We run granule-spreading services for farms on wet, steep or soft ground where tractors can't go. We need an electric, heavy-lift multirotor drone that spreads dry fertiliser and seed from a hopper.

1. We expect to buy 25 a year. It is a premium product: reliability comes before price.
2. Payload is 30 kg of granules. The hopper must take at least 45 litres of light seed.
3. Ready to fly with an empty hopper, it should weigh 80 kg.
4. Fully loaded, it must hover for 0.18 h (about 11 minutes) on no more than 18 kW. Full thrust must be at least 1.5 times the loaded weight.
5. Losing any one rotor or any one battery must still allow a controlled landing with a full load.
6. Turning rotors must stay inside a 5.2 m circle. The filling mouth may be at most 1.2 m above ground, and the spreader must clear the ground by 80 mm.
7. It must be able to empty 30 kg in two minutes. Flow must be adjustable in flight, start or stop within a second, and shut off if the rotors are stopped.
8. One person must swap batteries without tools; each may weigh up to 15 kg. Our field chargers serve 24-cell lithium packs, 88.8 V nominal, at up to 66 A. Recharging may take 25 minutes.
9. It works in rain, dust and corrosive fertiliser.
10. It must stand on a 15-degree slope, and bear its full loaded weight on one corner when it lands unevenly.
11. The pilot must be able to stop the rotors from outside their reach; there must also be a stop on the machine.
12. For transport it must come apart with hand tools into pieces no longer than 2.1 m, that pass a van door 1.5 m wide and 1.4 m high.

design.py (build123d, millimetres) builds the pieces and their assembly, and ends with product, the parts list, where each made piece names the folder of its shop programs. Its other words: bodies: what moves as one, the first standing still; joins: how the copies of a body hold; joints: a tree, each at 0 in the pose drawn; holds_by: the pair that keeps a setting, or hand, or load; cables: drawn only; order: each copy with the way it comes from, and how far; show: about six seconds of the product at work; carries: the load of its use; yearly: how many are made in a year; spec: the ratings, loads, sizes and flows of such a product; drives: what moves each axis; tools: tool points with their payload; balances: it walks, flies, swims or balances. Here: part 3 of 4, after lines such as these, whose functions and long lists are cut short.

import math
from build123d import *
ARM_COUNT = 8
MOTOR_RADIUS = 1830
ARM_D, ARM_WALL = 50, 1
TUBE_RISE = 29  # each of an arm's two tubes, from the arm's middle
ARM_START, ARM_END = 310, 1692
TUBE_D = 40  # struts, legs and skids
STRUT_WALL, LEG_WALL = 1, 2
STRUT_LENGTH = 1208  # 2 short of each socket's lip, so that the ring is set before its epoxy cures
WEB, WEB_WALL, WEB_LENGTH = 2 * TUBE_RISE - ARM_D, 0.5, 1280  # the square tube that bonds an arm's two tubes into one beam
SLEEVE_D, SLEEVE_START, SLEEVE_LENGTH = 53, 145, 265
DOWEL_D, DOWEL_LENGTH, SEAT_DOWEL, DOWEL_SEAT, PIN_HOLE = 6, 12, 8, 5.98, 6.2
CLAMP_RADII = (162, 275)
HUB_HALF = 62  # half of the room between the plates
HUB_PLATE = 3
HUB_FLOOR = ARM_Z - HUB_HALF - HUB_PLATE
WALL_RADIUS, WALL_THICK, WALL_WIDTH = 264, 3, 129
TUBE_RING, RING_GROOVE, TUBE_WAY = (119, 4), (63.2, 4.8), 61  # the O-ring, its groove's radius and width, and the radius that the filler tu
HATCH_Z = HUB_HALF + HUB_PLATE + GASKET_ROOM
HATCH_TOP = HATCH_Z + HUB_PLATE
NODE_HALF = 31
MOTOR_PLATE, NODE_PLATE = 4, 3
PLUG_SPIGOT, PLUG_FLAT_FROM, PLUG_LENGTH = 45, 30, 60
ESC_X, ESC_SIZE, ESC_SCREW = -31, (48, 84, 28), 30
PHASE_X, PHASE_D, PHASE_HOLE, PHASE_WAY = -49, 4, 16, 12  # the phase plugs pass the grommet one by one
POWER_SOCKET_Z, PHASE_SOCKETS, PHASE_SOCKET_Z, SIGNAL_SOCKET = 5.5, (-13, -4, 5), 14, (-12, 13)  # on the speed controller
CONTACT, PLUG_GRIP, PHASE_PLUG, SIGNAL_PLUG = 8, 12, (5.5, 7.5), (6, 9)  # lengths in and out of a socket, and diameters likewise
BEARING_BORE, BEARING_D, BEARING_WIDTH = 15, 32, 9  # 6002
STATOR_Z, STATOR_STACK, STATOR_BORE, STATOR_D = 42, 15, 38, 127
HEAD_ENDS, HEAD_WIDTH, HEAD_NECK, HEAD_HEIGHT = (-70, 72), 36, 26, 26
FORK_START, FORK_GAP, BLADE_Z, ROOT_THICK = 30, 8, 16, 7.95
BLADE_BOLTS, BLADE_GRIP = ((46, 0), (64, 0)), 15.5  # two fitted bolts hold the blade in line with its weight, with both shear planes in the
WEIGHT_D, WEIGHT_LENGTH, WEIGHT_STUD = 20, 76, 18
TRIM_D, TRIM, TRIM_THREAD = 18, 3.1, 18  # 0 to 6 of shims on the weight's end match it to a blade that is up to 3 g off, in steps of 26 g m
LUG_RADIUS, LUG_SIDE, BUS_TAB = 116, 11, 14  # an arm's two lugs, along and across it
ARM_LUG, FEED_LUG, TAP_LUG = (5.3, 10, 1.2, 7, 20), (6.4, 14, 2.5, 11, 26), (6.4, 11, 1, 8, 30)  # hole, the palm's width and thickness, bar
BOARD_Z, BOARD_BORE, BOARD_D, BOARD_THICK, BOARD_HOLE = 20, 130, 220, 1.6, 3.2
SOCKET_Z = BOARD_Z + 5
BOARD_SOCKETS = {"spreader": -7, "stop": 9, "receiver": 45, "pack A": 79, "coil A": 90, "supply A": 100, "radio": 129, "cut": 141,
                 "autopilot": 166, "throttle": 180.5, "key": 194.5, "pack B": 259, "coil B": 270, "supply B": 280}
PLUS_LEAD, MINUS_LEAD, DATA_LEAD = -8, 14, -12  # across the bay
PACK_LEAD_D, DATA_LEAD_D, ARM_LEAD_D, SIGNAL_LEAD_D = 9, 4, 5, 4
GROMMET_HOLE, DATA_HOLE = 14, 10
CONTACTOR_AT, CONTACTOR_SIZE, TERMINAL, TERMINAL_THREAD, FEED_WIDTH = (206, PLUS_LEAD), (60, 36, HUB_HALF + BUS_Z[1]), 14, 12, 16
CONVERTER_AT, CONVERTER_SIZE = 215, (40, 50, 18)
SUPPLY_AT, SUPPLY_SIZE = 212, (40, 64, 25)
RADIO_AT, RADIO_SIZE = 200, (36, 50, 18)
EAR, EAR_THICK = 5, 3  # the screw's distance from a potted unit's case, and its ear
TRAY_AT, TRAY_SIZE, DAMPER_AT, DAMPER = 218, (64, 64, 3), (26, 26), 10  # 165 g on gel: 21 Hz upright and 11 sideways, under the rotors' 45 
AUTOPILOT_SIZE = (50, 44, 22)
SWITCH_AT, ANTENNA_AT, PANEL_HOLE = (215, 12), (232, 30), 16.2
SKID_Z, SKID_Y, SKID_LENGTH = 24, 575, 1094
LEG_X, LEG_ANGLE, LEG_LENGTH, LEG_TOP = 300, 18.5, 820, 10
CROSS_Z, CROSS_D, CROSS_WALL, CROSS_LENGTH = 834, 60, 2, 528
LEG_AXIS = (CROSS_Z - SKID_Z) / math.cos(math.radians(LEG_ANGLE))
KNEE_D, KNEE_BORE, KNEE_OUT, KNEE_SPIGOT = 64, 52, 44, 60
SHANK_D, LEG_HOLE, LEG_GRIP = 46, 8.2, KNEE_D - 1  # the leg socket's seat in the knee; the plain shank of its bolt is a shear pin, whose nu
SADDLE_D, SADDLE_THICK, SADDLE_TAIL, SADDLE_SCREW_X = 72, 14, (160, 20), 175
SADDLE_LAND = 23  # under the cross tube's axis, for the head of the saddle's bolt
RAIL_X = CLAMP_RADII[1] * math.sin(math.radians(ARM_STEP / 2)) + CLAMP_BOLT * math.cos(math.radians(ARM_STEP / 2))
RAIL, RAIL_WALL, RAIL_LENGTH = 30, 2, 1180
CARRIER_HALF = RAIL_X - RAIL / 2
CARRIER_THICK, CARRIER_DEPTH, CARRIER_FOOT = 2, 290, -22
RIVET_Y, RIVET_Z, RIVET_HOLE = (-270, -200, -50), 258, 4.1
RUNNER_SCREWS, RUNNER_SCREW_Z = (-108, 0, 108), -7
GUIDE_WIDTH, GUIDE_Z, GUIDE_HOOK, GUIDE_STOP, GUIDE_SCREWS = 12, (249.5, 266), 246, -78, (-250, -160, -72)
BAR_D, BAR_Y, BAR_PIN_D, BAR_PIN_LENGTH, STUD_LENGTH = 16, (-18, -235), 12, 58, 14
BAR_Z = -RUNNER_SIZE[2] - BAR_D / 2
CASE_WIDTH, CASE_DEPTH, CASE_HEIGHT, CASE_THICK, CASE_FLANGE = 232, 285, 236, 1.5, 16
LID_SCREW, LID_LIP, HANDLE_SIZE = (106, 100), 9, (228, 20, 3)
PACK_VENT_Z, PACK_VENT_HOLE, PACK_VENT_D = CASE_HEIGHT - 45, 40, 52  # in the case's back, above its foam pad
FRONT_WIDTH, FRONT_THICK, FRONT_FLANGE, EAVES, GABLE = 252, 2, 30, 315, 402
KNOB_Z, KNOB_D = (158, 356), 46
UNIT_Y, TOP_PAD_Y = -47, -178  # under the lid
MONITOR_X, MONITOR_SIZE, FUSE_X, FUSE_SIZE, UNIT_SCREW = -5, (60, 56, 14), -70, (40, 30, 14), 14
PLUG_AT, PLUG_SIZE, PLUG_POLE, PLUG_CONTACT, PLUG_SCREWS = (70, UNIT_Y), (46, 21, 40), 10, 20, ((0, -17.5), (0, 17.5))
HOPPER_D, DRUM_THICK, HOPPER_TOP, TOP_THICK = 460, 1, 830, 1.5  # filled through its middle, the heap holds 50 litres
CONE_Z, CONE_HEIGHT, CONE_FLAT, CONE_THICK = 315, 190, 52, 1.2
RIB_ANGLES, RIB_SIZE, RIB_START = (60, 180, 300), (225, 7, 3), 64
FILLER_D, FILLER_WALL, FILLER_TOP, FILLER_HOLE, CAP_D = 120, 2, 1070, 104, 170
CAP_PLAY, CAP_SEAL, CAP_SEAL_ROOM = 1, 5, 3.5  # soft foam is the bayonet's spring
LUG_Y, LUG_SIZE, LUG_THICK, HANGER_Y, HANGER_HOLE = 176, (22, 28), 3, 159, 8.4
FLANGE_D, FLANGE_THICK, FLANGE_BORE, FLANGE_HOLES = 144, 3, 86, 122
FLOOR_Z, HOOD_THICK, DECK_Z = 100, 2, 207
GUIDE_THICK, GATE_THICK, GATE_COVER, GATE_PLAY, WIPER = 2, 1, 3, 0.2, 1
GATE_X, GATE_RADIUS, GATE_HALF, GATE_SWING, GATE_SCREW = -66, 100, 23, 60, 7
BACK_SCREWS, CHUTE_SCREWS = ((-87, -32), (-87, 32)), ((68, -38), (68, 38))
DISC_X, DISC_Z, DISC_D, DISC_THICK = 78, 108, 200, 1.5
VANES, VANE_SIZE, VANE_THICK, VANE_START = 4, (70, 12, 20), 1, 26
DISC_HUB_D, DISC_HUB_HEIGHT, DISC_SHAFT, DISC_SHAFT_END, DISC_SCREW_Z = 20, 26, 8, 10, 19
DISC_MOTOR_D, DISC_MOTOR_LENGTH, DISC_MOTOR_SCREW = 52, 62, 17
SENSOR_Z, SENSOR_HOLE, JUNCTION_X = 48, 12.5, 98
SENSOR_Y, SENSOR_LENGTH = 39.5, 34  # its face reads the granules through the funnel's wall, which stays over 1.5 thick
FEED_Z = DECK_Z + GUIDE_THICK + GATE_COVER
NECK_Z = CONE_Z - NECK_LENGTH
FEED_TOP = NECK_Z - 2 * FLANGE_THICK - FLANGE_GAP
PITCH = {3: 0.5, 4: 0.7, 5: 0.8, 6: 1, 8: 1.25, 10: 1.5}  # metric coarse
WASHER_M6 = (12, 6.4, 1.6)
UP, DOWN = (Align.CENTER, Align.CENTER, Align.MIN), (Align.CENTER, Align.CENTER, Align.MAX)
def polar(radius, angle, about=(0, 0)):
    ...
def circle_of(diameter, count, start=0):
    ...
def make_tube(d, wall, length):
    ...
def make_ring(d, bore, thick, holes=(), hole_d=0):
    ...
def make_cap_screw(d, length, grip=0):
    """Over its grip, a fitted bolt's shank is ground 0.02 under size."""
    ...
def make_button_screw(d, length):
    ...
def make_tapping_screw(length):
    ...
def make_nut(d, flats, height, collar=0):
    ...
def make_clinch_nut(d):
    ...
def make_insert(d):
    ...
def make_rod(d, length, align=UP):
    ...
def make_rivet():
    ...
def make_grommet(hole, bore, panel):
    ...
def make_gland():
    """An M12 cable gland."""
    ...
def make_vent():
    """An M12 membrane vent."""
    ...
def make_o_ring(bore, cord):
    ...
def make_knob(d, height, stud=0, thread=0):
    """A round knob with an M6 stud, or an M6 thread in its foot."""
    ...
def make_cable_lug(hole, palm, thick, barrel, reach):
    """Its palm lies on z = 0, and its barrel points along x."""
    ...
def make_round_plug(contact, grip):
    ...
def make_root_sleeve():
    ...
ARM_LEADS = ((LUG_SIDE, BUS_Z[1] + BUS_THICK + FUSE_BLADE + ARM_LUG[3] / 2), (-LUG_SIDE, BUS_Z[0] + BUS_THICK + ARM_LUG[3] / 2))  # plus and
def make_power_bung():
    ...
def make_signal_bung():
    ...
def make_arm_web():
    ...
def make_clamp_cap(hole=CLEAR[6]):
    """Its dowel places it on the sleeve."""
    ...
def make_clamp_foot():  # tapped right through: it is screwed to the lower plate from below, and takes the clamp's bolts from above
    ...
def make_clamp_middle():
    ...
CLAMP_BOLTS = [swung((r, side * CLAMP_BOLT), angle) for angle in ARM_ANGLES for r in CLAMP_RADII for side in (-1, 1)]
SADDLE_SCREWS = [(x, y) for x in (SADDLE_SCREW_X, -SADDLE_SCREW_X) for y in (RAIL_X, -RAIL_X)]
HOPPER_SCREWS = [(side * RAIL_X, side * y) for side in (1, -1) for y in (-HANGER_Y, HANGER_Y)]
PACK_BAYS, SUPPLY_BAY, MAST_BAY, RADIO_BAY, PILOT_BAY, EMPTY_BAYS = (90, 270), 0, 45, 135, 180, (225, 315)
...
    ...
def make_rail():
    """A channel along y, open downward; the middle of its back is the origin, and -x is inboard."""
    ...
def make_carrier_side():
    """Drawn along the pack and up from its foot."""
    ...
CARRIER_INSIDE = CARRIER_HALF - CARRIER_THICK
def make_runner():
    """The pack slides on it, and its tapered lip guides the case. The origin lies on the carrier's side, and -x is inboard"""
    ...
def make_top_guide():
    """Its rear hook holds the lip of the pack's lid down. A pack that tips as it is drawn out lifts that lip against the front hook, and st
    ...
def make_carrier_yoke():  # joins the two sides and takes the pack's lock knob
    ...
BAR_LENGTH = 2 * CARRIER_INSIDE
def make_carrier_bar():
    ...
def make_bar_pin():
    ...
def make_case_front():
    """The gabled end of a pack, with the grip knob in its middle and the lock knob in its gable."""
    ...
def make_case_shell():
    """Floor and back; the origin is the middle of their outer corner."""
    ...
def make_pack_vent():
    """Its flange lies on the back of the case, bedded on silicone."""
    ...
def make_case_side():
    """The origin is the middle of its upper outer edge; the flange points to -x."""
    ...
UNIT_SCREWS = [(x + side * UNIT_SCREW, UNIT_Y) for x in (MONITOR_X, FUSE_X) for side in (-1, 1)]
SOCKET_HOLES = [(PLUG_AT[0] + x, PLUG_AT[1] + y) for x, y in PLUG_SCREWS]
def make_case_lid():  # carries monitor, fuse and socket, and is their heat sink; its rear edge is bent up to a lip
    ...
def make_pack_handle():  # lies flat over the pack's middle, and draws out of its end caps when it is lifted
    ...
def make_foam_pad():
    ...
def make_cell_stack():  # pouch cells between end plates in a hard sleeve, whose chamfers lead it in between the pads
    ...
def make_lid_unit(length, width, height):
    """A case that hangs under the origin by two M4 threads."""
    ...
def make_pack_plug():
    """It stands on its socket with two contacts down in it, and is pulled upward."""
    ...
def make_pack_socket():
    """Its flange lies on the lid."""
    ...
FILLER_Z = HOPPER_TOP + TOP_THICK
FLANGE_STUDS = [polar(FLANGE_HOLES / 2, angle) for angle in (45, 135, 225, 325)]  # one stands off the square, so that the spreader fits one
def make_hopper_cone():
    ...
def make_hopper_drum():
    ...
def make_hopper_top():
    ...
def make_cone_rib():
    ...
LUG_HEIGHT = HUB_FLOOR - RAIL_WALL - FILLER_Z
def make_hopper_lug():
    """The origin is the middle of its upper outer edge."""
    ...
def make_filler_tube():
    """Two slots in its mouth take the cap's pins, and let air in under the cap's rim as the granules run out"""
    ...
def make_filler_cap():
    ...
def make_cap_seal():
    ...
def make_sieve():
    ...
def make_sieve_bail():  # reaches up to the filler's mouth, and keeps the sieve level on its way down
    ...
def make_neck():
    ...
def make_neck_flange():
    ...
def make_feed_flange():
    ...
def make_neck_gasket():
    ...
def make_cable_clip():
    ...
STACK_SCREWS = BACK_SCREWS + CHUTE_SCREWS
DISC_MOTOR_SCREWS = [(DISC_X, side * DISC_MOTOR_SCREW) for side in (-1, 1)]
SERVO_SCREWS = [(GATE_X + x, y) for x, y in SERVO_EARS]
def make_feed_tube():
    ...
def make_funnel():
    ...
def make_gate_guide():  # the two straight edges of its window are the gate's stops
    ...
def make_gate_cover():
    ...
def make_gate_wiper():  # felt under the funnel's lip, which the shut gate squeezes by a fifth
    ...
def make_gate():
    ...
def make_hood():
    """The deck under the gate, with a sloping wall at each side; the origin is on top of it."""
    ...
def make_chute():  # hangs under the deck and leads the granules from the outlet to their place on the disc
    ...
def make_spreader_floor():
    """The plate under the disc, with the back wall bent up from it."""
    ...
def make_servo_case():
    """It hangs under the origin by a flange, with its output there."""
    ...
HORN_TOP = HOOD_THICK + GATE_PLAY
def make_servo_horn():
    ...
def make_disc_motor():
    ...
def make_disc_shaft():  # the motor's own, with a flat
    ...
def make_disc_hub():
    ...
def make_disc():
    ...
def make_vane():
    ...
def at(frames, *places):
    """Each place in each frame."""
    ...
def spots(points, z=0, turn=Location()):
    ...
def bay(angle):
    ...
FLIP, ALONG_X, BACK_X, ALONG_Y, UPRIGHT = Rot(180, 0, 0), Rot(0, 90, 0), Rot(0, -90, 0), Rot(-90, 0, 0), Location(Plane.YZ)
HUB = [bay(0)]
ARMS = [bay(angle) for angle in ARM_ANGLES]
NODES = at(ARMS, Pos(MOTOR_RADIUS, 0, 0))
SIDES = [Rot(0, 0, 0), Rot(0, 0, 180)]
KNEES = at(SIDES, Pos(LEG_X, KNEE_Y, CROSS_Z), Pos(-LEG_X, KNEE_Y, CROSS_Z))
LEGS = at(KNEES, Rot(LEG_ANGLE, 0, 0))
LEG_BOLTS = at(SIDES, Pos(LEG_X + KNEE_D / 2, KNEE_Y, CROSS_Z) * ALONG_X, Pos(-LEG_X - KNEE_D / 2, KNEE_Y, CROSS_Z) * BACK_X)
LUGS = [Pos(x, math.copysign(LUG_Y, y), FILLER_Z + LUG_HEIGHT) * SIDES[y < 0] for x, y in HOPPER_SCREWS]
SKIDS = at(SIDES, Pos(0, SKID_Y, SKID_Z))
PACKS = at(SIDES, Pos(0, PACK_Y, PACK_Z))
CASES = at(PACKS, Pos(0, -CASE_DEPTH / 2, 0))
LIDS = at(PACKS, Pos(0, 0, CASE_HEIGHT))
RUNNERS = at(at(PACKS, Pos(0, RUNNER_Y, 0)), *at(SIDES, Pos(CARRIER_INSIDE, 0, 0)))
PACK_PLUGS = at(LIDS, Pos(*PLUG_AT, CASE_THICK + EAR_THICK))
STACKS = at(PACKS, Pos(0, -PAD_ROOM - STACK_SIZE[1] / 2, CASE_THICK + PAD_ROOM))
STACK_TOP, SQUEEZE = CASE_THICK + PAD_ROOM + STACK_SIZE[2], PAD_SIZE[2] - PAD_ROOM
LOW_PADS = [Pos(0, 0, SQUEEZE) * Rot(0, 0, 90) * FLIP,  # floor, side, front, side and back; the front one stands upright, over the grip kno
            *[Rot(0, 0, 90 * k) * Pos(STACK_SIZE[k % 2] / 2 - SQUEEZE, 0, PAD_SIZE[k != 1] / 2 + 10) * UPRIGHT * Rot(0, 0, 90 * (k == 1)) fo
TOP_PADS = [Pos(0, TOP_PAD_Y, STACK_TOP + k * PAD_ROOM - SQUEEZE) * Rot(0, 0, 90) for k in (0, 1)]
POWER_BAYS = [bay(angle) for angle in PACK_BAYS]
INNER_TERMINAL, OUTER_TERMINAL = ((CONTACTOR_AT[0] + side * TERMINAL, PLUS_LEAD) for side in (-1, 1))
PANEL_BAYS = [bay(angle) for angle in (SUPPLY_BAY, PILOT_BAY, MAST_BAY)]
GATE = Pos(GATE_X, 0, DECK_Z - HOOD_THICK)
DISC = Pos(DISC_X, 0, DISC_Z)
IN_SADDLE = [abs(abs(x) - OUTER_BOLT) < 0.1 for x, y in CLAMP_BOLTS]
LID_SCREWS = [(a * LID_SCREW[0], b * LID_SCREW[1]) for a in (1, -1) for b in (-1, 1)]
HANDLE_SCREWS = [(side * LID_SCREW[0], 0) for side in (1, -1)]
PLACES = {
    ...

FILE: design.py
    "Avionics converter": at(POWER_BAYS, Pos(CONVERTER_AT, 0, HATCH_Z) * FLIP),
    "Spreader converter": [bay(SUPPLY_BAY) * Pos(SUPPLY_AT, 0, -HUB_HALF)],
    "Radio": [bay(RADIO_BAY) * Pos(RADIO_AT, 0, HATCH_Z) * FLIP],
    "Unit screw": at(HUB, *spots(CONTACTOR_SCREWS + SUPPLY_SCREWS, EAR_THICK - HUB_HALF), *spots(DAMPERS, DAMPER + TRAY_SIZE[2] - HUB_HALF))
    + at(POWER_BAYS, *spots(CONVERTER_SCREWS, HATCH_Z - EAR_THICK, FLIP)) + at([bay(RADIO_BAY)], *spots(RADIO_SCREWS, HATCH_Z - EAR_THICK, FLIP)),
    "Damper": at(HUB, *spots(DAMPERS, -HUB_HALF)),
    "Avionics tray": [bay(PILOT_BAY) * Pos(TRAY_AT, 0, DAMPER - HUB_HALF)],
    "Flight controller": [bay(PILOT_BAY) * Pos(TRAY_AT, 0, DAMPER + TRAY_SIZE[2] - HUB_HALF)],
    "Stop button": [PANEL_BAYS[0] * Pos(*SWITCH_AT, HATCH_TOP)],
    "Arming switch": [PANEL_BAYS[1] * Pos(*SWITCH_AT, HATCH_TOP)],
    "Satellite receiver": [PANEL_BAYS[2] * Pos(*SWITCH_AT, HATCH_TOP)],
    "Panel nut": at(PANEL_BAYS, Pos(*SWITCH_AT, HATCH_Z) * FLIP),
    "Antenna": at([bay(RADIO_BAY)], *spots(ANTENNAS, HATCH_TOP)),
    "Cross tube": at(SIDES, Pos(LEG_X, -CROSS_LENGTH / 2, CROSS_Z) * ALONG_Y),
    "Saddle": at(SIDES, *[Pos(LEG_X, y + SADDLE_THICK / 2, CROSS_Z) * Rot(90, 0, 0) for y in (RAIL_X, -RAIL_X)]),
    "Saddle screw": spots(SADDLE_SCREWS, HUB_FLOOR + HUB_PLATE),
    "Saddle bolt": spots([bolt for bolt, saddle in zip(CLAMP_BOLTS, IN_SADDLE) if saddle], CROSS_Z - SADDLE_LAND, FLIP),
    "Knee": at(KNEES, ALONG_Y),
    "Knee cap": at(KNEES, Pos(0, KNEE_OUT, 0) * ALONG_Y),
    "Leg bolt": LEG_BOLTS,
    "Leg nut": at(LEG_BOLTS, Pos(0, 0, -KNEE_D) * FLIP),
    "Leg socket": LEGS,
    "Leg": at(LEGS, Pos(0, 0, -LEG_TOP - LEG_LENGTH)),
    "Skid tee": at(LEGS, Pos(0, 0, -LEG_AXIS)),
    "Skid": at(SKIDS, Pos(-SKID_LENGTH / 2, 0, 0) * ALONG_X),
    "Skid cap": at(SKIDS, Pos(SKID_LENGTH / 2, 0, 0) * ALONG_X, Pos(-SKID_LENGTH / 2, 0, 0) * BACK_X),
    "Rail": at(SIDES, Pos(RAIL_X, 0, HUB_FLOOR)),
    "Carrier side": at(PACKS, *[Pos(x, 0, 0) * UPRIGHT for x in (CARRIER_INSIDE, -CARRIER_HALF)]),
    "Carrier yoke": PACKS,
    "Rivet": at(PACKS, *[Pos(side * CARRIER_INSIDE, y, RIVET_Z) * turn for side, turn in ((1, BACK_X), (-1, ALONG_X)) for y in RIVET_Y]),
    "Runner": RUNNERS,
    "Runner screw": at(RUNNERS, *[Pos(CARRIER_THICK, y, RUNNER_SCREW_Z) * ALONG_X for y in RUNNER_SCREWS]),
    "Top guide": at(PACKS, *[Pos(x, 0, 0) * UPRIGHT for x in (CARRIER_INSIDE - GUIDE_WIDTH, -CARRIER_INSIDE)]),
    "Guide screw": at(PACKS, *[Pos(side * (CARRIER_HALF + RAIL_WALL), y, RIVET_Z) * turn for side, turn in ((1, ALONG_X), (-1, BACK_X)) for y in GUIDE_SCREWS]),
    "Carrier bar": at(PACKS, *[Pos(-BAR_LENGTH / 2, y, BAR_Z) * ALONG_X for y in BAR_Y]),
    "Bar pin": at(PACKS, Pos(CARRIER_HALF, BAR_Y[0], BAR_Z) * ALONG_X, Pos(-CARRIER_HALF, BAR_Y[0], BAR_Z) * BACK_X),
    "Bar knob": at(PACKS, Pos(CARRIER_HALF, BAR_Y[1], BAR_Z) * ALONG_X, Pos(-CARRIER_HALF, BAR_Y[1], BAR_Z) * BACK_X),
    "Knob nut": at(PACKS, Pos(0, -CARRIER_THICK, KNOB_Z[1]) * Rot(90, 0, 0)),
    "Pack knob": at(PACKS, Pos(0, FRONT_THICK, KNOB_Z[1]) * ALONG_Y),
    "Grip knob": at(PACKS, Pos(0, FRONT_THICK, KNOB_Z[0]) * ALONG_Y),
    "Grip screw": at(PACKS, Pos(0, 0, KNOB_Z[0]) * Rot(90, 0, 0)),
    "Case front": PACKS,
    "Case shell": at(PACKS, Pos(0, -CASE_DEPTH, 0)),
    "Pack vent": at(PACKS, Pos(0, -CASE_DEPTH, PACK_VENT_Z) * Rot(90, 0, 0)),
    "Case side": at(CASES, *at(SIDES, Pos(CASE_WIDTH / 2, 0, CASE_HEIGHT))),
    "Case lid": LIDS,
    "Lid nut": at(CASES, *spots(sorted(LID_SCREWS + HANDLE_SCREWS, reverse=True), CASE_HEIGHT - CASE_THICK, FLIP)),
    "Lid screw": at(CASES, *spots(LID_SCREWS, CASE_HEIGHT + CASE_THICK)),
    "Pack handle": at(CASES, Pos(0, 0, CASE_HEIGHT + CASE_THICK)),
    "Handle screw": at(CASES, *spots(HANDLE_SCREWS, CASE_HEIGHT + CASE_THICK + HANDLE_SIZE[2])),
    "Foam pad": [place for stack, pack in zip(STACKS, PACKS) for place in at([stack], *LOW_PADS) + at([pack], *TOP_PADS)],
    "Cell stack": STACKS,
    "Pack monitor": at(LIDS, Pos(MONITOR_X, UNIT_Y, 0)),
    "Pack fuse": at(LIDS, Pos(FUSE_X, UNIT_Y, 0)),
    "Module screw": at(LIDS, *spots(UNIT_SCREWS, CASE_THICK)),
    "Pack plug": PACK_PLUGS,
    "Pack socket": PACK_PLUGS,
    "Pack plug screw": at(PACK_PLUGS, *spots(PLUG_SCREWS)),
    "Pack plug nut": at(LIDS, *spots(SOCKET_HOLES, 0, FLIP)),
    "Hopper cone": [Pos(0, 0, CONE_Z)],
    "Hopper drum": [Pos(0, 0, CONE_Z + CONE_HEIGHT)],
    "Hopper top": [Pos(0, 0, HOPPER_TOP)],
    "Cone rib": [Rot(0, 0, angle) * Pos(RIB_START, 0, CONE_Z + RIB_START - CONE_FLAT) * Rot(0, -45, 0) * ALONG_Y for angle in RIB_ANGLES],
    "Hopper lug": LUGS,
    "Hopper washer": spots(HOPPER_SCREWS, HUB_FLOOR + HUB_PLATE),
    "Hopper screw": spots(HOPPER_SCREWS, HUB_FLOOR + HUB_PLATE + WASHER_M6[2]),
    "Hopper nut": spots(HOPPER_SCREWS, FILLER_Z + LUG_HEIGHT - LUG_THICK, FLIP),
    "Filler tube": [Pos(0, 0, FILLER_Z)],
    "Sieve": [Pos(0, 0, FILLER_Z)],
    "Sieve bail": [Pos(0, 0, FILLER_Z)],
    "Filler cap": [Pos(0, 0, FILLER_TOP)],
    "Cap seal": [Pos(0, 0, FILLER_TOP + CAP_SEAL_ROOM - CAP_SEAL)],
    "Cable clip": [Pos(HOPPER_D / 2, 0, z) for z in (530, 720)],
    "Neck": [Pos(0, 0, NECK_Z)],
    "Neck flange": [Pos(0, 0, NECK_Z - FLANGE_THICK)],
    "Flange stud": spots(FLANGE_STUDS, NECK_Z, FLIP),
    "Neck gasket": [Pos(0, 0, FEED_TOP + FLANGE_THICK)],
    "Flange nut": spots(FLANGE_STUDS, FEED_TOP, FLIP),
    "Feed flange": [Pos(0, 0, FEED_TOP)],
    "Feed tube": [Pos(0, 0, FEED_Z)],
    "Funnel": [Pos(0, 0, FEED_Z)],
    "Level sensor": [Pos(0, SENSOR_Y, FEED_Z + SENSOR_Z) * ALONG_Y],
    "Spreader plug": [Pos(JUNCTION_X, 0, FEED_Z)],
    "Gate cover": [Pos(0, 0, FEED_Z - GATE_COVER)],
    "Gate wiper": [Pos(0, 0, FEED_Z - GATE_COVER - WIPER)],
    "Gate guide": [Pos(0, 0, DECK_Z)],
    "Deck screw": spots([*STACK_SCREWS, *DISC_MOTOR_SCREWS], FEED_Z),
    "Deck nut": spots(BACK_SCREWS, DECK_Z - HOOD_THICK, FLIP),
    "Chute": [Pos(0, 0, DECK_Z - HOOD_THICK)],
    "Chute insert": spots(CHUTE_SCREWS, DECK_Z - HOOD_THICK),
    "Hood": [Pos(0, 0, DECK_Z)],
    "Spreader floor": [Pos(0, 0, FLOOR_Z)],
    "Servo case": [GATE],
    "Servo screw": spots(SERVO_SCREWS, DECK_Z - HOOD_THICK - EAR_THICK, FLIP),
    "Servo nut": spots(SERVO_SCREWS, FEED_Z),
    "Servo horn": [GATE],
    "Gate": [GATE * Pos(0, 0, HORN_TOP)],
    "Gate screw": at([GATE], *spots([(0, -GATE_SCREW), (0, GATE_SCREW)], HORN_TOP + GATE_THICK)),
    "Disc motor": [Pos(DISC_X, 0, DECK_Z - HOOD_THICK)],
    "Disc shaft": [DISC * Pos(0, 0, DISC_SHAFT_END)],
    "Disc hub": [DISC],
    "Disc screw": [DISC * Pos(DISC_SHAFT / 2 - 1 + 6, 0, DISC_SCREW_Z) * ALONG_X],
    "Disc": [DISC],
    "Vane": [DISC * Rot(0, 0, 360 * (k + 0.5) / VANES) * Pos(VANE_START, 0, DISC_THICK) for k in range(VANES)],
}


def copies(name, piece):
    return [place * piece for place in PLACES[name]]


if __name__ == "__main__":
    assembly = Compound(children=[
        *copies("Lower plate", make_lower_plate()),  # Lower plate
        *copies("Upper plate", make_upper_plate()),  # Upper plate
        *copies("Hub wall", make_hub_wall()),  # Hub wall
        *copies("Lead wall", make_lead_wall()),  # Lead wall
        *copies("Wall seal", make_wall_seal()),  # Wall seal
        *copies("Wall grommet", make_grommet(GROMMET_HOLE, PACK_LEAD_D, WALL_THICK)),  # Wall grommet
        *copies("Data grommet", make_grommet(DATA_HOLE, DATA_LEAD_D, WALL_THICK)),  # Data grommet
        *copies("Floor gland", make_gland()),  # Floor gland
        *copies("Hub vent", make_vent()),  # Hub vent
        *copies("Gland nut", make_nut(12, 18, 6)),  # Gland nut
        *copies("Hatch gasket", make_hatch_gasket()),  # Hatch gasket
        *copies("Switch hatch", make_switch_hatch()),  # Switch hatch
        *copies("Converter hatch", make_converter_hatch()),  # Converter hatch
        *copies("Antenna hatch", make_antenna_hatch()),  # Antenna hatch
        *copies("Plain hatch", make_plain_hatch()),  # Plain hatch
        *copies("Hatch screw", make_button_screw(3, 8)),  # Hatch screw
        *copies("Cover gasket", make_cover_gasket()),  # Cover gasket
        *copies("Hub cover", make_hub_cover()),  # Hub cover
        *copies("Tube seal", make_o_ring(*TUBE_RING)),  # Tube seal
        *copies("Cover screw", make_button_screw(3, 8)),  # Cover screw
        *copies("Clamp foot", make_clamp_foot()),  # Clamp foot
        *copies("Clamp cap", make_clamp_cap()),  # Clamp cap
        *copies("Clamp middle", make_clamp_middle()),  # Clamp middle
        *copies("Clamp bolt", make_cap_screw(6, 110)),  # Clamp bolt
        *copies("Foot screw", make_cap_screw(6, 16)),  # Foot screw
        *copies("Clamp dowel", make_rod(DOWEL_D, DOWEL_LENGTH)),  # Clamp dowel
        *copies("Seat dowel", make_rod(DOWEL_D, SEAT_DOWEL)),  # Seat dowel
        *copies("Root sleeve", make_root_sleeve()),  # Root sleeve
        *copies("Power bung", make_power_bung()),  # Power bung
        *copies("Signal bung", make_signal_bung()),  # Signal bung
        *copies("Arm tube", make_tube(ARM_D, ARM_WALL, ARM_END - ARM_START)),  # Arm tube
        *copies("Arm web", make_arm_web()),  # Arm web
        *copies("Arm plug", make_arm_plug()),  # Arm plug
        *copies("Strut", make_tube(TUBE_D, STRUT_WALL, STRUT_LENGTH)),  # Strut
        *copies("Strut socket", make_strut_socket()),  # Strut socket
        *copies("Motor plate", make_motor_plate()),  # Motor plate
        *copies("Phase grommet", make_grommet(PHASE_HOLE, PHASE_WAY, MOTOR_PLATE)),  # Phase grommet
        *copies("Node plate", make_node_plate()),  # Node plate
        *copies("Node post", make_node_post()),  # Node post
        *copies("Plug screw", make_cap_screw(5, 12)),  # Plug screw
        *copies("Socket screw", make_cap_screw(6, 12)),  # Socket screw
        *copies("Motor screw", make_cap_screw(5, 12)),  # Motor screw
        *copies("Motor bolt", make_cap_screw(5, 80)),  # Motor bolt
        *copies("Speed controller", make_speed_controller()),  # Speed controller
        *copies("Arm connector", make_arm_connector()),  # Arm connector
        *copies("Phase plug", make_round_plug(*PHASE_PLUG)),  # Phase plug
        *copies("Signal plug", make_round_plug(*SIGNAL_PLUG)),  # Signal plug
        *copies("Controller screw", make_cap_screw(3, 8)),  # Controller screw
        *copies("Motor base", make_motor_base()),  # Motor base
        *copies("Motor guard", make_motor_guard()),  # Motor guard
        *copies("Stator", make_stator()),  # Stator
        *copies("Bearing outer ring", make_ring(BEARING_D, 21, BEARING_WIDTH)),  # Bearing outer ring

        *copies("Bearing inner ring", make_ring(20.4, BEARING_BORE, BEARING_WIDTH)),  # Bearing inner ring
        *copies("Wave washer", make_wave_washer()),  # Wave washer
        *copies("Rotor shaft", make_rotor_shaft()),  # Rotor shaft
        *copies("End washer", make_end_washer()),  # End washer
        *copies("Shaft screw", make_cap_screw(6, 12)),  # Shaft screw
        *copies("Magnet ring", make_magnet_ring()),  # Magnet ring
        *copies("Bell cap", make_bell_cap()),  # Bell cap
        *copies("Rotor head", make_rotor_head()),  # Rotor head
        *copies("Head screw", make_cap_screw(4, 40)),  # Head screw
        *copies("Counterweight", make_counterweight()),  # Counterweight
        *copies("Trim shims", make_ring(TRIM_D, WASHER_M6[1], TRIM)),  # Trim shims
        *copies("Trim screw", make_button_screw(6, 16)),  # Trim screw
        *copies("Left blade", make_left_blade()),  # Left blade
        *copies("Right blade", make_right_blade()),  # Right blade
        *copies("Blade bolt", make_cap_screw(6, HEAD_HEIGHT, BLADE_GRIP)),  # Blade bolt
        *copies("Bus carrier", make_bus_carrier()),  # Bus carrier
        *copies("Post insert", make_insert(5)),  # Post insert
        *copies("Bus ring", make_bus_ring()),  # Bus ring
        *copies("Plus ring", make_plus_ring()),  # Plus ring
        *copies("Bus nut", make_clinch_nut(5)),  # Bus nut
        *copies("Feed nut", make_clinch_nut(6)),  # Feed nut
        *copies("Arm fuse", make_arm_fuse()),  # Arm fuse
        *copies("Arm lug", make_cable_lug(*ARM_LUG)),  # Arm lug
        *copies("Feed lug", make_cable_lug(*FEED_LUG)),  # Feed lug
        *copies("Tap fuse", make_cable_lug(*TAP_LUG)),  # Tap fuse
        *copies("Bus screw", make_button_screw(5, 8)),  # Bus screw
        *copies("Feed screw", make_button_screw(6, 12)),  # Feed screw
        *copies("Hub board", make_hub_board()),  # Hub board
        *copies("Post screw", make_tapping_screw(9.5)),  # Post screw
        *copies("Contactor", make_contactor()),  # Contactor
        *copies("Avionics converter", make_potted_unit(*CONVERTER_SIZE)),  # Avionics converter
        *copies("Spreader converter", make_potted_unit(*SUPPLY_SIZE)),  # Spreader converter
        *copies("Radio", make_potted_unit(*RADIO_SIZE)),  # Radio
        *copies("Unit screw", make_cap_screw(3, 6)),  # Unit screw
        *copies("Damper", make_damper()),  # Damper
        *copies("Avionics tray", make_avionics_tray()),  # Avionics tray
        *copies("Flight controller", make_block(*AUTOPILOT_SIZE)),  # Flight controller
        *copies("Stop button", make_panel_unit(42, (11, 8), (6, 8), (6, 12), (15, 12), (15, 22, 6))),  # Stop button
        *copies("Arming switch", make_panel_unit(42, (11, 5), (8, 8), (2, 8), (2, 20))),  # Arming switch
        *copies("Satellite receiver", make_panel_unit(16, (11, 4), (5, 10), (5, 104), (32, 108), (32, 124, 10))),  # Satellite receiver
        *copies("Panel nut", make_nut(16, 24, 8)),  # Panel nut
        *copies("Antenna", make_antenna()),  # Antenna
        *copies("Cross tube", make_tube(CROSS_D, CROSS_WALL, CROSS_LENGTH)),  # Cross tube
        *copies("Saddle", make_saddle()),  # Saddle
        *copies("Saddle screw", make_cap_screw(6, 14)),  # Saddle screw
        *copies("Saddle bolt", make_cap_screw(6, 75)),  # Saddle bolt
        *copies("Knee", make_knee()),  # Knee
        *copies("Knee cap", make_knee_cap()),  # Knee cap
        *copies("Leg bolt", make_cap_screw(8, KNEE_D + 12, LEG_GRIP)),  # Leg bolt
        *copies("Leg nut", make_nut(8, 13, 6.8, 2.4)),  # Leg nut
        *copies("Leg socket", make_leg_socket()),  # Leg socket
        *copies("Leg", make_tube(TUBE_D, LEG_WALL, LEG_LENGTH)),  # Leg
        *copies("Skid tee", make_skid_tee()),  # Skid tee
        *copies("Skid", make_tube(TUBE_D, LEG_WALL, SKID_LENGTH)),  # Skid
        *copies("Skid cap", make_skid_cap()),  # Skid cap
        *copies("Rail", make_rail()),  # Rail
        *copies("Carrier side", make_carrier_side()),  # Carrier side
        *copies("Carrier yoke", make_carrier_yoke()),  # Carrier yoke
        *copies("Rivet", make_rivet()),  # Rivet
        *copies("Runner", make_runner()),  # Runner
        *copies("Runner screw", make_tapping_screw(9.5)),  # Runner screw
        *copies("Top guide", make_top_guide()),  # Top guide
        *copies("Guide screw", make_tapping_screw(13)),  # Guide screw
        *copies("Carrier bar", make_carrier_bar()),  # Carrier bar
        *copies("Bar pin", make_bar_pin()),  # Bar pin
        *copies("Bar knob", make_knob(28, 20, STUD_LENGTH)),  # Bar knob
        *copies("Knob nut", make_clinch_nut(6)),  # Knob nut
        *copies("Pack knob", make_knob(KNOB_D, 18, 10)),  # Pack knob
        *copies("Grip knob", make_knob(KNOB_D, 18, thread=12)),  # Grip knob
        *copies("Grip screw", make_button_screw(6, 12)),  # Grip screw
        *copies("Case front", make_case_front()),  # Case front
        *copies("Case shell", make_case_shell()),  # Case shell
        *copies("Pack vent", make_pack_vent()),  # Pack vent
        *copies("Case side", make_case_side()),  # Case side
        *copies("Case lid", make_case_lid()),  # Case lid
        *copies("Lid nut", make_clinch_nut(4)),  # Lid nut
        *copies("Lid screw", make_button_screw(4, 6)),  # Lid screw
        *copies("Pack handle", make_pack_handle()),  # Pack handle
        *copies("Handle screw", make_button_screw(4, 10)),  # Handle screw
        *copies("Foam pad", make_foam_pad()),  # Foam pad
        *copies("Cell stack", make_cell_stack()),  # Cell stack
        *copies("Pack monitor", make_lid_unit(*MONITOR_SIZE)),  # Pack monitor
        *copies("Pack fuse", make_lid_unit(*FUSE_SIZE)),  # Pack fuse
        *copies("Module screw", make_button_screw(4, 6)),  # Module screw
        *copies("Pack plug", make_pack_plug()),  # Pack plug
        *copies("Pack socket", make_pack_socket()),  # Pack socket
        *copies("Pack plug screw", make_button_screw(4, 12)),  # Pack plug screw
        *copies("Pack plug nut", make_nut(4, 7, 3.2, 1.8)),  # Pack plug nut
        *copies("Hopper cone", make_hopper_cone()),  # Hopper cone
        *copies("Hopper drum", make_hopper_drum()),  # Hopper drum
        *copies("Hopper top", make_hopper_top()),  # Hopper top
        *copies("Cone rib", make_cone_rib()),  # Cone rib
        *copies("Hopper lug", make_hopper_lug()),  # Hopper lug
        *copies("Hopper washer", make_ring(*WASHER_M6)),  # Hopper washer
        *copies("Hopper screw", make_cap_screw(6, 16)),  # Hopper screw
        *copies("Hopper nut", make_clinch_nut(6)),  # Hopper nut
        *copies("Filler tube", make_filler_tube()),  # Filler tube
        *copies("Sieve", make_sieve()),  # Sieve
        *copies("Sieve bail", make_sieve_bail()),  # Sieve bail
        *copies("Filler cap", make_filler_cap()),  # Filler cap
        *copies("Cap seal", make_cap_seal()),  # Cap seal
        *copies("Cable clip", make_cable_clip()),  # Cable clip
        *copies("Neck", make_neck()),  # Neck
        *copies("Neck flange", make_neck_flange()),  # Neck flange
        *copies("Flange stud", make_rod(5, 15)),  # Flange stud
        *copies("Neck gasket", make_neck_gasket()),  # Neck gasket
        *copies("Flange nut", make_nut(5, 8, 4.7, 1.5)),  # Flange nut
        *copies("Feed flange", make_feed_flange()),  # Feed flange
        *copies("Feed tube", make_feed_tube()),  # Feed tube
        *copies("Funnel", make_funnel()),  # Funnel
        *copies("Level sensor", make_rod(12, SENSOR_LENGTH)),  # Level sensor
        *copies("Spreader plug", make_block(22, 44, 20)),  # Spreader plug
        *copies("Gate cover", make_gate_cover()),  # Gate cover
        *copies("Gate wiper", make_gate_wiper()),  # Gate wiper
        *copies("Gate guide", make_gate_guide()),  # Gate guide
        *copies("Deck screw", make_cap_screw(4, 12)),  # Deck screw
        *copies("Deck nut", make_clinch_nut(4)),  # Deck nut
        *copies("Chute", make_chute()),  # Chute
        *copies("Chute insert", make_insert(4)),  # Chute insert
        *copies("Hood", make_hood()),  # Hood
        *copies("Spreader floor", make_spreader_floor()),  # Spreader floor
        *copies("Servo case", make_servo_case()),  # Servo case
        *copies("Servo screw", make_cap_screw(3, 16)),  # Servo screw
        *copies("Servo nut", make_nut(3, 5.5, 2.4, 1.6)),  # Servo nut
        *copies("Servo horn", make_servo_horn()),  # Servo horn
        *copies("Gate", make_gate()),  # Gate
        *copies("Gate screw", make_button_screw(3, 4)),  # Gate screw
        *copies("Disc motor", make_disc_motor()),  # Disc motor
        *copies("Disc shaft", make_disc_shaft()),  # Disc shaft
        *copies("Disc hub", make_disc_hub()),  # Disc hub
        *copies("Disc screw", make_rod(4, 6, DOWN)),  # Disc screw
        *copies("Disc", make_disc()),  # Disc
        *copies("Vane", make_vane()),  # Vane
    ])


# ================================================================ the product
def every(name):
    return [f"{name}-{k + 1}" for k in range(len(PLACES[name]))]


def share(name, k, among=ARM_COUNT):
    """The copies that belong to one of several like groups."""
    each = len(PLACES[name]) // among
    return every(name)[k * each:(k + 1) * each]


def joined(first, second, how):
    """Pairs off the copies of two pieces in their order."""
    a, b = every(first), every(second)
    count = max(len(a), len(b))
    return [[a[k * len(a) // count], b[k * len(b) // count], how] for k in range(count)]


def way(frame, *direction):
    return [round(v, 5) for v in (frame * Pos(*direction)).position - frame.position]


def point(frame, *place):
    return [round(v, 2) for v in (frame * Pos(*place)).position]


def made(material, finish, **more):
    return {"material": material, "finish": finish, **more}


def bought(name, finish=None, grams=None, **more):
    return {"bought": name, **({"finish": finish} if finish else {}), **({"grams": grams} if grams else {}), **more}


def thread(male, d, pitch, start, end):
    return {"male": male, "d": d, "pitch": pitch, "from": list(start), "to": list(end)}


def carbon(d, wall, length):
    return bought(f"carbon fibre tube {d} x {d - 2 * wall} x {length}", "#1b1b1d plastic", round(1.55e-3 * math.pi * (d - wall) * wall * length), material="carbon fibre")


AL, HARD_AL, SHEET_AL, STEEL = "aluminium 6061-T6", "aluminium 7075-T6", "aluminium 5052-H32", "stainless steel 304"
BLACK, BRIGHT, NYLON, RUBBER, CASED, FOAM, TINNED = "black anodised", "aluminium", "black plastic", "black rubber", "dark grey plastic", "dark grey foam", "tin"
MOTOR_KIT = "frameless outrunner motor 127 x 15, 36 slots 42 poles, 90 V 2.5 kW, 5 kW peak"
MOTOR_BEARING = "sealed ball bearing 6002-2RS C3"
SERVO, GEAR_MOTOR = "sealed servo 24 V 10 W, 250:1, 3 N m, which runs to its shut position when its pulses fail", "sealed brushless gear motor 24 V 120 W, 4:1, with driver and Hall sensors"
PANEL_THREAD = [thread(True, 16, 1, (0, 0, 0), (0, 0, -14))]
UNIT_THREADS = [thread(False, 4, PITCH[4], (x, 0, 0), (x, 0, -7)) for x in (-UNIT_SCREW, UNIT_SCREW)]

PIECES = {
    "Lower plate": made(AL, BLACK),
    "Upper plate": made(AL, BLACK),
    "Plain hatch": made(AL, BLACK),
    "Switch hatch": made(AL, BLACK),
    "Antenna hatch": made(AL, BLACK),
    "Converter hatch": made(AL, BLACK),
    "Hub wall": made("ASA", NYLON),
    "Lead wall": made("ASA", NYLON),
    "Hub cover": made("PA12", NYLON),
    "Clamp cap": made(AL, BLACK),
    "Clamp middle": made(AL, BLACK),
    "Root sleeve": made(AL, BLACK),
    "Arm plug": made(HARD_AL, BLACK),
    "Strut socket": made(AL, BLACK),
    "Motor plate": made(HARD_AL, BLACK),
    "Node plate": made(HARD_AL, BLACK),
    "Node post": made(AL, BLACK),
    "Motor base": made(HARD_AL, BLACK),
    "Motor guard": made("PA12", NYLON),
    "Rotor shaft": made("stainless steel 303", "stainless steel"),
    "End washer": made(STEEL, "stainless steel"),
    "Bell cap": made(HARD_AL, BLACK),
    "Rotor head": made(HARD_AL, BRIGHT, threads=[thread(False, 10, PITCH[10], (HEAD_ENDS[0], 0, BLADE_Z), (HEAD_ENDS[0] + WEIGHT_STUD + 2, 0, BLADE_Z))]),
    "Counterweight": made("stainless steel 303", "blackened steel", threads=[thread(True, 10, PITCH[10], (0, 0, -2 * PITCH[10]), (0, 0, -WEIGHT_STUD))]),
    "Bus carrier": made("PA12", "white plastic"),
    "Bus ring": made("copper", TINNED),
    "Hub board": made("FR4", "green plastic"),
    "Avionics tray": made(STEEL, "stainless steel"),
    "Saddle": made(AL, BLACK),
    "Knee": made(AL, BLACK),
    "Leg socket": made(AL, BLACK),
    "Skid tee": made("PA12", NYLON),
    "Rail": made("aluminium 6063-T6", BLACK),
    "Carrier side": made(SHEET_AL, BRIGHT),
    "Carrier yoke": made(SHEET_AL, BRIGHT),
    "Carrier bar": made(AL, BRIGHT, threads=[thread(False, 6, 1, (0, 0, 0), (0, 0, STUD_LENGTH)), thread(False, 6, 1, (0, 0, BAR_LENGTH), (0, 0, BAR_LENGTH - STUD_LENGTH))]),
    "Bar pin": made(HARD_AL, BRIGHT, threads=[thread(True, 6, 1, (0, 0, -2), (0, 0, -STUD_LENGTH))]),
    "Case front": made(SHEET_AL, BRIGHT),
    "Case shell": made(SHEET_AL, BRIGHT),
    "Case side": made(SHEET_AL, BRIGHT),
    "Case lid": made(SHEET_AL, BRIGHT),
    "Foam pad": made("foam", FOAM),
    "Hopper cone": made(SHEET_AL, BRIGHT),
    "Hopper drum": made(SHEET_AL, BRIGHT),
    "Hopper top": made(SHEET_AL, BRIGHT),
    "Cone rib": made(SHEET_AL, BRIGHT),
    "Hopper lug": made(SHEET_AL, BRIGHT),
    "Filler tube": made(AL, BRIGHT),
    "Sieve": made(STEEL, "stainless steel"),
    "Filler cap": made("PA12", NYLON),
    "Cable clip": made("PA12", NYLON),
    "Neck": made(AL, BRIGHT),
    "Neck flange": made(SHEET_AL, BRIGHT),
    "Neck gasket": made("rubber EPDM", RUBBER),
    "Feed flange": made(SHEET_AL, BRIGHT),
    "Feed tube": made(AL, BRIGHT),
    "Funnel": made("PA12", "white plastic"),
    "Chute": made("PA12", "white plastic"),
    "Gate cover": made(SHEET_AL, BRIGHT),
    "Gate guide": made(SHEET_AL, BRIGHT),
    "Gate": made(STEEL, "stainless steel"),
    "Hood": made(SHEET_AL, BRIGHT),
    "Spreader floor": made(SHEET_AL, BRIGHT),
    "Disc hub": made(STEEL, "stainless steel"),
    "Disc": made(STEEL, "stainless steel"),
    "Vane": made(STEEL, "stainless steel"),
    "Clamp foot": made(AL, BLACK),
    "Plus ring": made("copper", TINNED),
    "Wall seal": made("foam", FOAM),
    "Hatch gasket": made("foam", FOAM),
    "Cover gasket": made("foam", FOAM),
    "Power bung": made("foam", FOAM),
    "Signal bung": made("foam", FOAM),
    "Cap seal": made("foam", FOAM),
    "Gate wiper": made("felt", "grey felt"),
    "Runner": made("PA12", "white plastic"),
    "Top guide": made("PA12", "white plastic"),
    "Sieve bail": made(STEEL, "stainless steel"),
    "Arm tube": carbon(ARM_D, ARM_WALL, ARM_END - ARM_START),
    "Arm web": bought(f"square carbon fibre tube {WEB} x {WEB} x {WEB_WALL} x {WEB_LENGTH}", "#1b1b1d plastic", 30, material="carbon fibre"),
    "Strut": carbon(TUBE_D, STRUT_WALL, STRUT_LENGTH),
    "Cross tube": carbon(CROSS_D, CROSS_WALL, CROSS_LENGTH),
    "Leg": carbon(TUBE_D, LEG_WALL, LEG_LENGTH),
    "Skid": carbon(TUBE_D, LEG_WALL, SKID_LENGTH),
    "Left blade": bought("carbon propeller blade for 37 inch, anticlockwise, with a bushed two-bolt root", "#17181c plastic", 95, material="carbon fibre"),
    "Right blade": bought("carbon propeller blade for 37 inch, clockwise, with a bushed two-bolt root", "#17181c plastic", 95, material="carbon fibre"),
    "Blade bolt": bought("fitted socket bolt M6 x 26 with a ground shank, A4-80", "stainless steel", 9, material=STEEL, threads=[thread(True, 6, 1, (0, 0, -BLADE_GRIP), (0, 0, -HEAD_HEIGHT))]),
    "Leg bolt": bought("fitted socket bolt M8 x 76 with a ground shank, A4-80", "stainless steel", 37, material=STEEL, threads=[thread(True, 8, PITCH[8], (0, 0, -LEG_GRIP), (0, 0, -KNEE_D - 12))]),
    "Trim shims": bought("pack of shim washers 6.4 x 18 x 0.1", "blackened steel", 5.4, material=STEEL),
    "Stator": bought(MOTOR_KIT, "copper", 760),
    "Magnet ring": bought(MOTOR_KIT, "#3c3d40 paint", 470),
    "Bearing outer ring": bought(MOTOR_BEARING, "steel", material="bearing steel 100Cr6"),
    "Bearing inner ring": bought(MOTOR_BEARING, "steel", material="bearing steel 100Cr6"),
    "Wave washer": bought("wave washer 15.3 x 20, 1.6 free", "stainless steel", 1, material="stainless spring steel 301", flexible=True),
    "Speed controller": bought("potted brushless speed controller 120 V 100 A, opto-isolated pulse input, with sockets", BLACK, 210, threads=[thread(False, 3, 0.5, (0, y, 0), (0, y, 7)) for y in (-ESC_SCREW, ESC_SCREW)]),
    "Arm connector": bought("XT90 plug, 90 A", "yellow plastic", 8),
    "Phase plug": bought("sleeved bullet plug 5.5, 100 A", NYLON, 3),
    "Signal plug": bought("keyed M8 plug, 2 poles, IP67", NYLON, 3),
    "Arm fuse": bought("bolt-down fuse 125 V 80 A", CASED, 9),
    "Tap fuse": bought("fuse 125 V 4 A in a ring terminal", NYLON, 5),
    "Arm lug": bought("crimped tube lug 6 mm2, M5", TINNED, 3, material="copper"),
    "Feed lug": bought("crimped tube lug 25 mm2, M6", TINNED, 12, material="copper"),
    "Contactor": bought("sealed latching contactor 120 V 350 A with precharge; close and trip coils 24 V 12 W, which switch themselves off", NYLON, 230,
                        threads=[thread(False, 6, 1, (x, 0, CONTACTOR_SIZE[2]), (x, 0, CONTACTOR_SIZE[2] - TERMINAL_THREAD)) for x in (-TERMINAL, TERMINAL)]),
    "Avionics converter": bought("potted DC-DC converter 120 V to 24 V 75 W, fused", BLACK, 80),
    "Spreader converter": bought("potted DC-DC converter 120 V to 24 V 200 W, fused", BLACK, 160),
    "Radio": bought("telemetry and control radio 5 V 2 W, with a two-channel relay output for the pilot's stop button", CASED, 55),
    "Antenna": bought("stub antenna with bulkhead foot M6 x 0.75", RUBBER, 12, threads=[thread(True, 6, 0.75, (0, 0, 0), (0, 0, -8))]),
    "Flight controller": bought("flight controller with inertial unit and barometer, two supply inputs, eight short-proof pulse outputs, 5 V 3 W", "orange plastic", 70),
    "Satellite receiver": bought("GNSS receiver with compass on its mast, 5 V 1 W", NYLON, 75, threads=PANEL_THREAD),
    "Stop button": bought("emergency stop button 16 mm, changeover, 24 V 3 A, IP65", "red plastic", 25, threads=PANEL_THREAD),
    "Arming switch": bought("key switch 16 mm, changeover, 24 V 3 A, IP65", "stainless steel", 30, threads=PANEL_THREAD),
    "Damper": bought("silicone gel vibration mount 10 x 10, M3 stud and thread, 0.7 N/mm, 0.2 in shear", RUBBER, 2, threads=[thread(True, 3, 0.5, (0, 0, 0), (0, 0, -HUB_PLATE)), thread(False, 3, 0.5, (0, 0, DAMPER), (0, 0, DAMPER - 5))]),
    "Cell stack": bought("lithium-polymer battery 24S, 88.8 V 22 Ah 15 C, of fast-charge cells (66 A in), in a hard sleeve with glass-laminate end plates", "#c9ccd2 plastic", 9600),
    # A module that also switches 350 A is several times larger than this case, and weighs 0.5 kg or more
    "Pack monitor": bought("battery protection and balancing module 24S, 350 A out, 66 A in, with thermistor and isolated CAN", "blue plastic", 170, threads=UNIT_THREADS),
    "Pack fuse": bought("fuse 125 V 400 A in its holder", NYLON, 55, threads=UNIT_THREADS),
    "Pack vent": bought("battery case vent 40 mm with breathing membrane and burst disc, IP67", NYLON, 25),
    "Pack plug": bought("keyed, latching battery plug 150 V 350 A with four data contacts, touch-proof", "#c0181e plastic", 75),
    "Pack socket": bought("keyed battery panel socket 150 V 350 A with four data contacts, touch-proof, IP67", "#c0181e plastic", 75),
    "Pack knob": bought("round knob 46 with stud M6 x 10", NYLON, 25, threads=[thread(True, 6, 1, (0, 0, 0), (0, 0, -10))]),
    "Grip knob": bought("round knob 46 with a blind thread M6", NYLON, 23, threads=[thread(False, 6, 1, (0, 0, 0), (0, 0, 12))]),
    "Pack handle": bought("flat strap handle 228 x 20, spring steel in PVC, for 30 kg", NYLON, 45),
    "Bar knob": bought("round knob 28 with stud M6 x 14", NYLON, 13, threads=[thread(True, 6, 1, (0, 0, 0), (0, 0, -STUD_LENGTH))]),
    "Servo case": bought(SERVO, NYLON, 80),
    "Servo horn": bought(SERVO, BRIGHT, 5, threads=[thread(False, 3, 0.5, (0, y, HORN_TOP), (0, y, -1.9)) for y in (-GATE_SCREW, GATE_SCREW)]),
    "Disc motor": bought(GEAR_MOTOR, BRIGHT, 480, threads=[thread(False, 4, 0.7, (0, y, 0), (0, y, -9)) for y in (-DISC_MOTOR_SCREW, DISC_MOTOR_SCREW)]),
    "Disc shaft": bought(GEAR_MOTOR, "stainless steel", 22),
    "Level sensor": bought("capacitive sensor 12 mm, 24 V, IP67", NYLON, 15),
    "Spreader plug": bought("sealed M12 distribution box with its two plugs, 24 V 8 A", NYLON, 40),
    "Wall grommet": bought("grommet 14 x 9 x 3", RUBBER, material="rubber EPDM"),
    "Phase grommet": bought("grommet 16 x 12 x 4", RUBBER, material="rubber EPDM"),
    "Data grommet": bought("grommet 10 x 4 x 3", RUBBER, material="rubber EPDM"),
    "Floor gland": bought("GLAND M12", NYLON),
    "Hub vent": bought("membrane vent M12 x 1.5, IP67", NYLON, 3, threads=[thread(True, 12, 1.5, (0, 0, 0), (0, 0, -10))]),
    "Knee cap": bought("rubber end plug for a bore of 52", RUBBER, material="rubber EPDM"),
    "Skid cap": bought("rubber ferrule 40", RUBBER, material="rubber EPDM"),
    "Tube seal": bought("ORING 119x4"),
    "Chute insert": bought("INSERT M4x8"),
    "Post insert": bought("INSERT M5x8"),
    "Rivet": bought("RIVET 4x4", BRIGHT, material=SHEET_AL),
    # Stainless against the fertiliser. A screw that has no nylon-insert nut goes in with removable thread lock.
    **{name: bought(size, "stainless steel", material=STEEL) for name, size in {
        "Cover screw": "ISO7380 M3x8", "Clamp bolt": "ISO4762 M6x110", "Foot screw": "ISO4762 M6x16", "Plug screw": "ISO4762 M5x12", "Socket screw": "ISO4762 M6x12",
        "Motor screw": "ISO4762 M5x12", "Motor bolt": "ISO4762 M5x80", "Controller screw": "ISO4762 M3x8", "Shaft screw": "ISO4762 M6x12", "Head screw": "ISO4762 M4x40",
        "Trim screw": "ISO7380 M6x16", "Post screw": "TAPPING 2.9x9.5", "Unit screw": "ISO4762 M3x6", "Panel nut": "ISO4035 M16x1",
        "Bus nut": "CLINCH M5", "Feed nut": "CLINCH M6", "Bus screw": "ISO7380 M5x8", "Feed screw": "ISO7380 M6x12",
        "Saddle screw": "ISO4762 M6x14", "Saddle bolt": "ISO4762 M6x75", "Knob nut": "CLINCH M6", "Grip screw": "ISO7380 M6x12", "Lid nut": "CLINCH M4", "Lid screw": "ISO7380 M4x6",
        "Handle screw": "ISO7380 M4x10", "Module screw": "ISO7380 M4x6", "Runner screw": "TAPPING 2.9x9.5", "Guide screw": "TAPPING 2.9x13",
        "Pack plug screw": "ISO7380 M4x12", "Pack plug nut": "ISO10511 M4", "Flange stud": "STUD M5x15", "Flange nut": "ISO7040 M5", "Deck screw": "ISO4762 M4x12",
        "Deck nut": "CLINCH M4", "Servo screw": "ISO4762 M3x16", "Gate screw": "ISO7380 M3x4", "Disc screw": "ISO4026 M4x6",
        "Clamp dowel": "ISO2338 6x12", "Seat dowel": "ISO2338 6x8", "Servo nut": "ISO10511 M3", "Leg nut": "ISO7040 M8",
        "Hopper screw": "ISO4762 M6x16", "Hopper washer": "ISO7089 M6", "Hopper nut": "CLINCH M6", "Hatch screw": "ISO7380 M3x8", "Gland nut": "ISO4035 M12x1.5"}.items()},
}
for name, piece in PIECES.items():
    if "bought" not in piece:
        piece["folder"] = name.lower().replace(" ", "_")

BLADES = [f"{('Right', 'Left')[k % 2]} blade-{k // 2 + 1}" for k in range(ARM_COUNT)]
ROTOR_NAMES = [f"rotor {k + 1}" for k in range(ARM_COUNT)]
TURNING = ("Bearing inner ring", "Wave washer", "Rotor shaft", "End washer", "Shaft screw", "Magnet ring", "Bell cap", "Rotor head", "Head screw",
           "Counterweight", "Trim shims", "Trim screw", "Blade bolt")
WALL_NAMES = every("Hub wall") + every("Lead wall")
PAD_SEATS = (("Case shell", 1), ("Case side", 1), ("Case front", 1), ("Case side", 2), ("Case shell", 1), ("Cell stack", 1), ("Case lid", 1))

JOINS = [
    # Epoxy, in gaps of 0.1 to 0.2 a side.
    *joined("Arm tube", "Root sleeve", "glue"), *joined("Arm tube", "Arm plug", "glue"), *joined("Arm tube", "Arm web", "glue"),
    *[[f"Strut-{k + 1}", f"Strut socket-{j % (2 * ARM_COUNT) + 1}", "glue"] for k in range(ARM_COUNT) for j in (2 * k + 1, 2 * k + 2)],
    *joined("Saddle", "Cross tube", "glue"), *[[f"Knee-{knee}", f"Cross tube-{tube}", "glue"] for knee, tube in ((1, 1), (4, 1), (2, 2), (3, 2))],
    *joined("Leg", "Leg socket", "glue"), *joined("Leg", "Skid tee", "glue"), *joined("Skid tee", "Skid", "glue"), *joined("Motor guard", "Motor base", "glue"),
    # Retaining compound and thread lock in the motors, which turn either way.
    *joined("Stator", "Motor base", "glue"), *joined("Magnet ring", "Bell cap", "glue"), *joined("Bearing inner ring", "Rotor shaft", "glue"),
    *joined("Shaft screw", "Rotor shaft", "glue"), *joined("Counterweight", "Rotor head", "glue"),
    # Acrylic foam tape, which a wire cuts through when a unit is changed; silicone round the level sensor and the packs' vents.
    ["Flight controller-1", "Avionics tray-1", "glue"], ["Spreader plug-1", "Gate cover-1", "glue"], *joined("Cable clip", "Hopper drum", "glue"),
    ["Level sensor-1", "Funnel-1", "glue"], *joined("Pack vent", "Case shell", "glue"),
    # Pads, seals and the wiper are self-adhesive.
    *[[pad, f"{name}-{k * len(PLACES[name]) // 2 + n}", "glue"] for k in (0, 1) for pad, (name, n) in zip(share("Foam pad", k, 2), PAD_SEATS)],
    *[[seal, wall, "glue"] for seal, wall in zip(every("Wall seal"), WALL_NAMES)], *joined("Hatch gasket", "Upper plate", "glue"), *joined("Cover gasket", "Upper plate", "glue"),
    *joined("Cap seal", "Filler cap", "glue"), *joined("Gate wiper", "Gate cover", "glue"),
    *joined("Bearing outer ring", "Motor base", "press"), *joined("Clamp dowel", "Clamp middle", "press"), *joined("Knee cap", "Knee", "press"), *joined("Skid cap", "Skid", "press"),
    *[[piece, seat, "press"] for k, name in enumerate(("Clamp foot", "Clamp cap")) for piece, seat in zip(every("Seat dowel")[k::2], every(name))],
    *[[piece, seat, "press"] for k, name in enumerate(("Power bung", "Signal bung")) for piece, seat in zip(every(name), every("Root sleeve")[k::2])],
    *[[nut, "Bus ring-1", "press"] for nut in every("Bus nut")[:ARM_COUNT] + every("Feed nut")], *[[nut, "Plus ring-1", "press"] for nut in every("Bus nut")[ARM_COUNT:]],
    *joined("Knob nut", "Carrier yoke", "press"), *joined("Hopper nut", "Hopper lug", "press"), *joined("Lid nut", "Case side", "press"), *joined("Deck nut", "Hood", "press"),
    *joined("Flange stud", "Neck flange", "press"),
    *joined("Chute insert", "Chute", "press"), *joined("Post insert", "Bus carrier", "press"),  # knurled, and melted in with a hot tip
    # The grip of sprung contacts, which a hand overcomes
    *joined("Pack plug", "Pack socket", "press"), *[pair for plug in ("Arm connector", "Phase plug", "Signal plug") for pair in joined(plug, "Speed controller", "press")],
    ["Sieve-1", "Hopper top-1", "rests"],
    # TIG seams; the vanes are spot welded.
    *[pair for a, b in (("Carrier side", "Carrier yoke"), ("Case side", "Case shell"), ("Case side", "Case front"), ("Case shell", "Case front"), ("Hopper drum", "Hopper cone"), ("Hopper drum", "Hopper top"),
                        ("Cone rib", "Hopper cone"), ("Hopper lug", "Hopper top"), ("Filler tube", "Hopper top"), ("Neck", "Hopper cone"), ("Neck", "Neck flange"),
                        ("Feed tube", "Feed flange"), ("Feed tube", "Gate cover"), ("Hood", "Spreader floor"), ("Disc hub", "Disc"), ("Vane", "Disc"),
                        ("Sieve bail", "Sieve")) for pair in joined(a, b, "weld")],
]


# ---------------------------------------------------------------- cables
def lead(d, colour, frame, *corners):
    """A cable along straight runs, bent at four diameters where there is room."""
    corners = [Vector(*corner) for corner in corners]
    runs = [b - a for a, b in zip(corners, corners[1:])]
    stops = [(corners[0], runs[0])]
    for corner, before, after in zip(corners[1:], runs, runs[1:]):
        back = min(4 * d * math.tan(math.radians(before.get_angle(after) / 2)), (corner - stops[-1][0]).length, after.length)
        stops += [(corner - before.normalized() * back, before), (corner + after.normalized() * back, after)]
    stops.append((corners[-1], runs[-1]))
    stops = [stop for last, stop in zip([None, *stops], stops) if not last or (stop[0] - last[0]).length > 0.5]
    return {"d": d, "finish": f"{colour} rubber", "through": [["frame", point(frame, *place), way(frame, *run.normalized())] for place, run in stops]}


def from_board(socket, angle, colour, *corners, d=3):
    """A lead from a socket of the hub board and out between two clamps, in the frame of the bay at that angle."""
    mouth, free = (polar(r, BOARD_SOCKETS[socket] - angle) for r in (BOARD_D / 2 - 2, BOARD_D / 2 + 12))
    return lead(d, colour, bay(angle), (*mouth, SOCKET_Z), (*free, SOCKET_Z), (CLAMP_RADII[0] - 10, free[1] / 2, SOCKET_Z), *corners)


NOSE_END, ESC_TOP, ESC_AT = ARM_END + PLUG_LENGTH, ESC_SIZE[2] - NODE_HALF, MOTOR_RADIUS + ESC_X
CONVERTER_Z, RADIO_Z = HATCH_Z - CONVERTER_SIZE[2], HATCH_Z - RADIO_SIZE[2]
CABLES = []
for arm, node in zip(ARMS, NODES):
    for colour, (y, z) in zip(("red", "black"), ARM_LEADS):
        close = (math.copysign(2.7, y), 1.5 - TUBE_RISE)
        CABLES.append(lead(ARM_LEAD_D, colour, arm, (LUG_RADIUS + ARM_LUG[4], y, z), (CLAMP_RADII[0] + 20, y, z), (CLAMP_RADII[1], *close), (NOSE_END + 4, *close),
                           (ESC_AT - ESC_SIZE[0] / 2 - PLUG_GRIP, close[0], POWER_SOCKET_Z - NODE_HALF - 1)))
    x, y = ESC_AT + SIGNAL_SOCKET[0], SIGNAL_SOCKET[1]
    CABLES.append(lead(SIGNAL_LEAD_D, "grey", arm, (BOARD_D / 2 - 2, 0, SOCKET_Z), (BOARD_D / 2 + 10, 0, SOCKET_Z), (SLEEVE_START - 8, 0, TUBE_RISE), (CLAMP_RADII[1], 0, TUBE_RISE),
                       (ARM_END, 0, TUBE_RISE - 2), (NOSE_END + 8, 0, TUBE_RISE - 2), (x, y, TUBE_RISE - 6), (x, y, ESC_TOP + PLUG_GRIP)))
    rear, z = ESC_X + ESC_SIZE[0] / 2 + PLUG_GRIP, PHASE_SOCKET_Z - NODE_HALF
    for y, (dx, dy) in zip(PHASE_SOCKETS, circle_of(1.5 * PHASE_D, 3, 240)):  # each with a loop of slack, so that the motor lifts off before it is unplugged
        CABLES.append(lead(PHASE_D, "black", node, (rear, y, z), (rear + 16, y, z), (rear + 16, y, z + 32), (PHASE_X + dx, dy, z + 26),
                           (PHASE_X + dx, dy, NODE_HALF + MOTOR_PLATE + STATOR_Z - 3)))
PLUG_TOP = CASE_HEIGHT + CASE_THICK + EAR_THICK + PLUG_SIZE[2]
PACK_LEADS = (  # colour, diameter, its place on the plug, the corners of its slack, its place in the wall, and the radius at which it ends
    ("red", PACK_LEAD_D, PLUG_POLE, ((140, -110, 320), (60, -230, 314)), WALL_LEADS[1], OUTER_TERMINAL[0] + FEED_LUG[4]),
    ("black", PACK_LEAD_D, -PLUG_POLE, ((55, -130, 320), (10, -220, 296)), WALL_LEADS[0], LUG_RADIUS + FEED_LUG[4]),
    ("grey", DATA_LEAD_D, 0, ((30, -110, 335), (10, -230, 350)), (DATA_LEAD, SOCKET_Z), CONTACTOR_AT[0]))
UNDER_LID, OVER_CELLS = CASE_HEIGHT - MONITOR_SIZE[2], STACK_TOP + 12
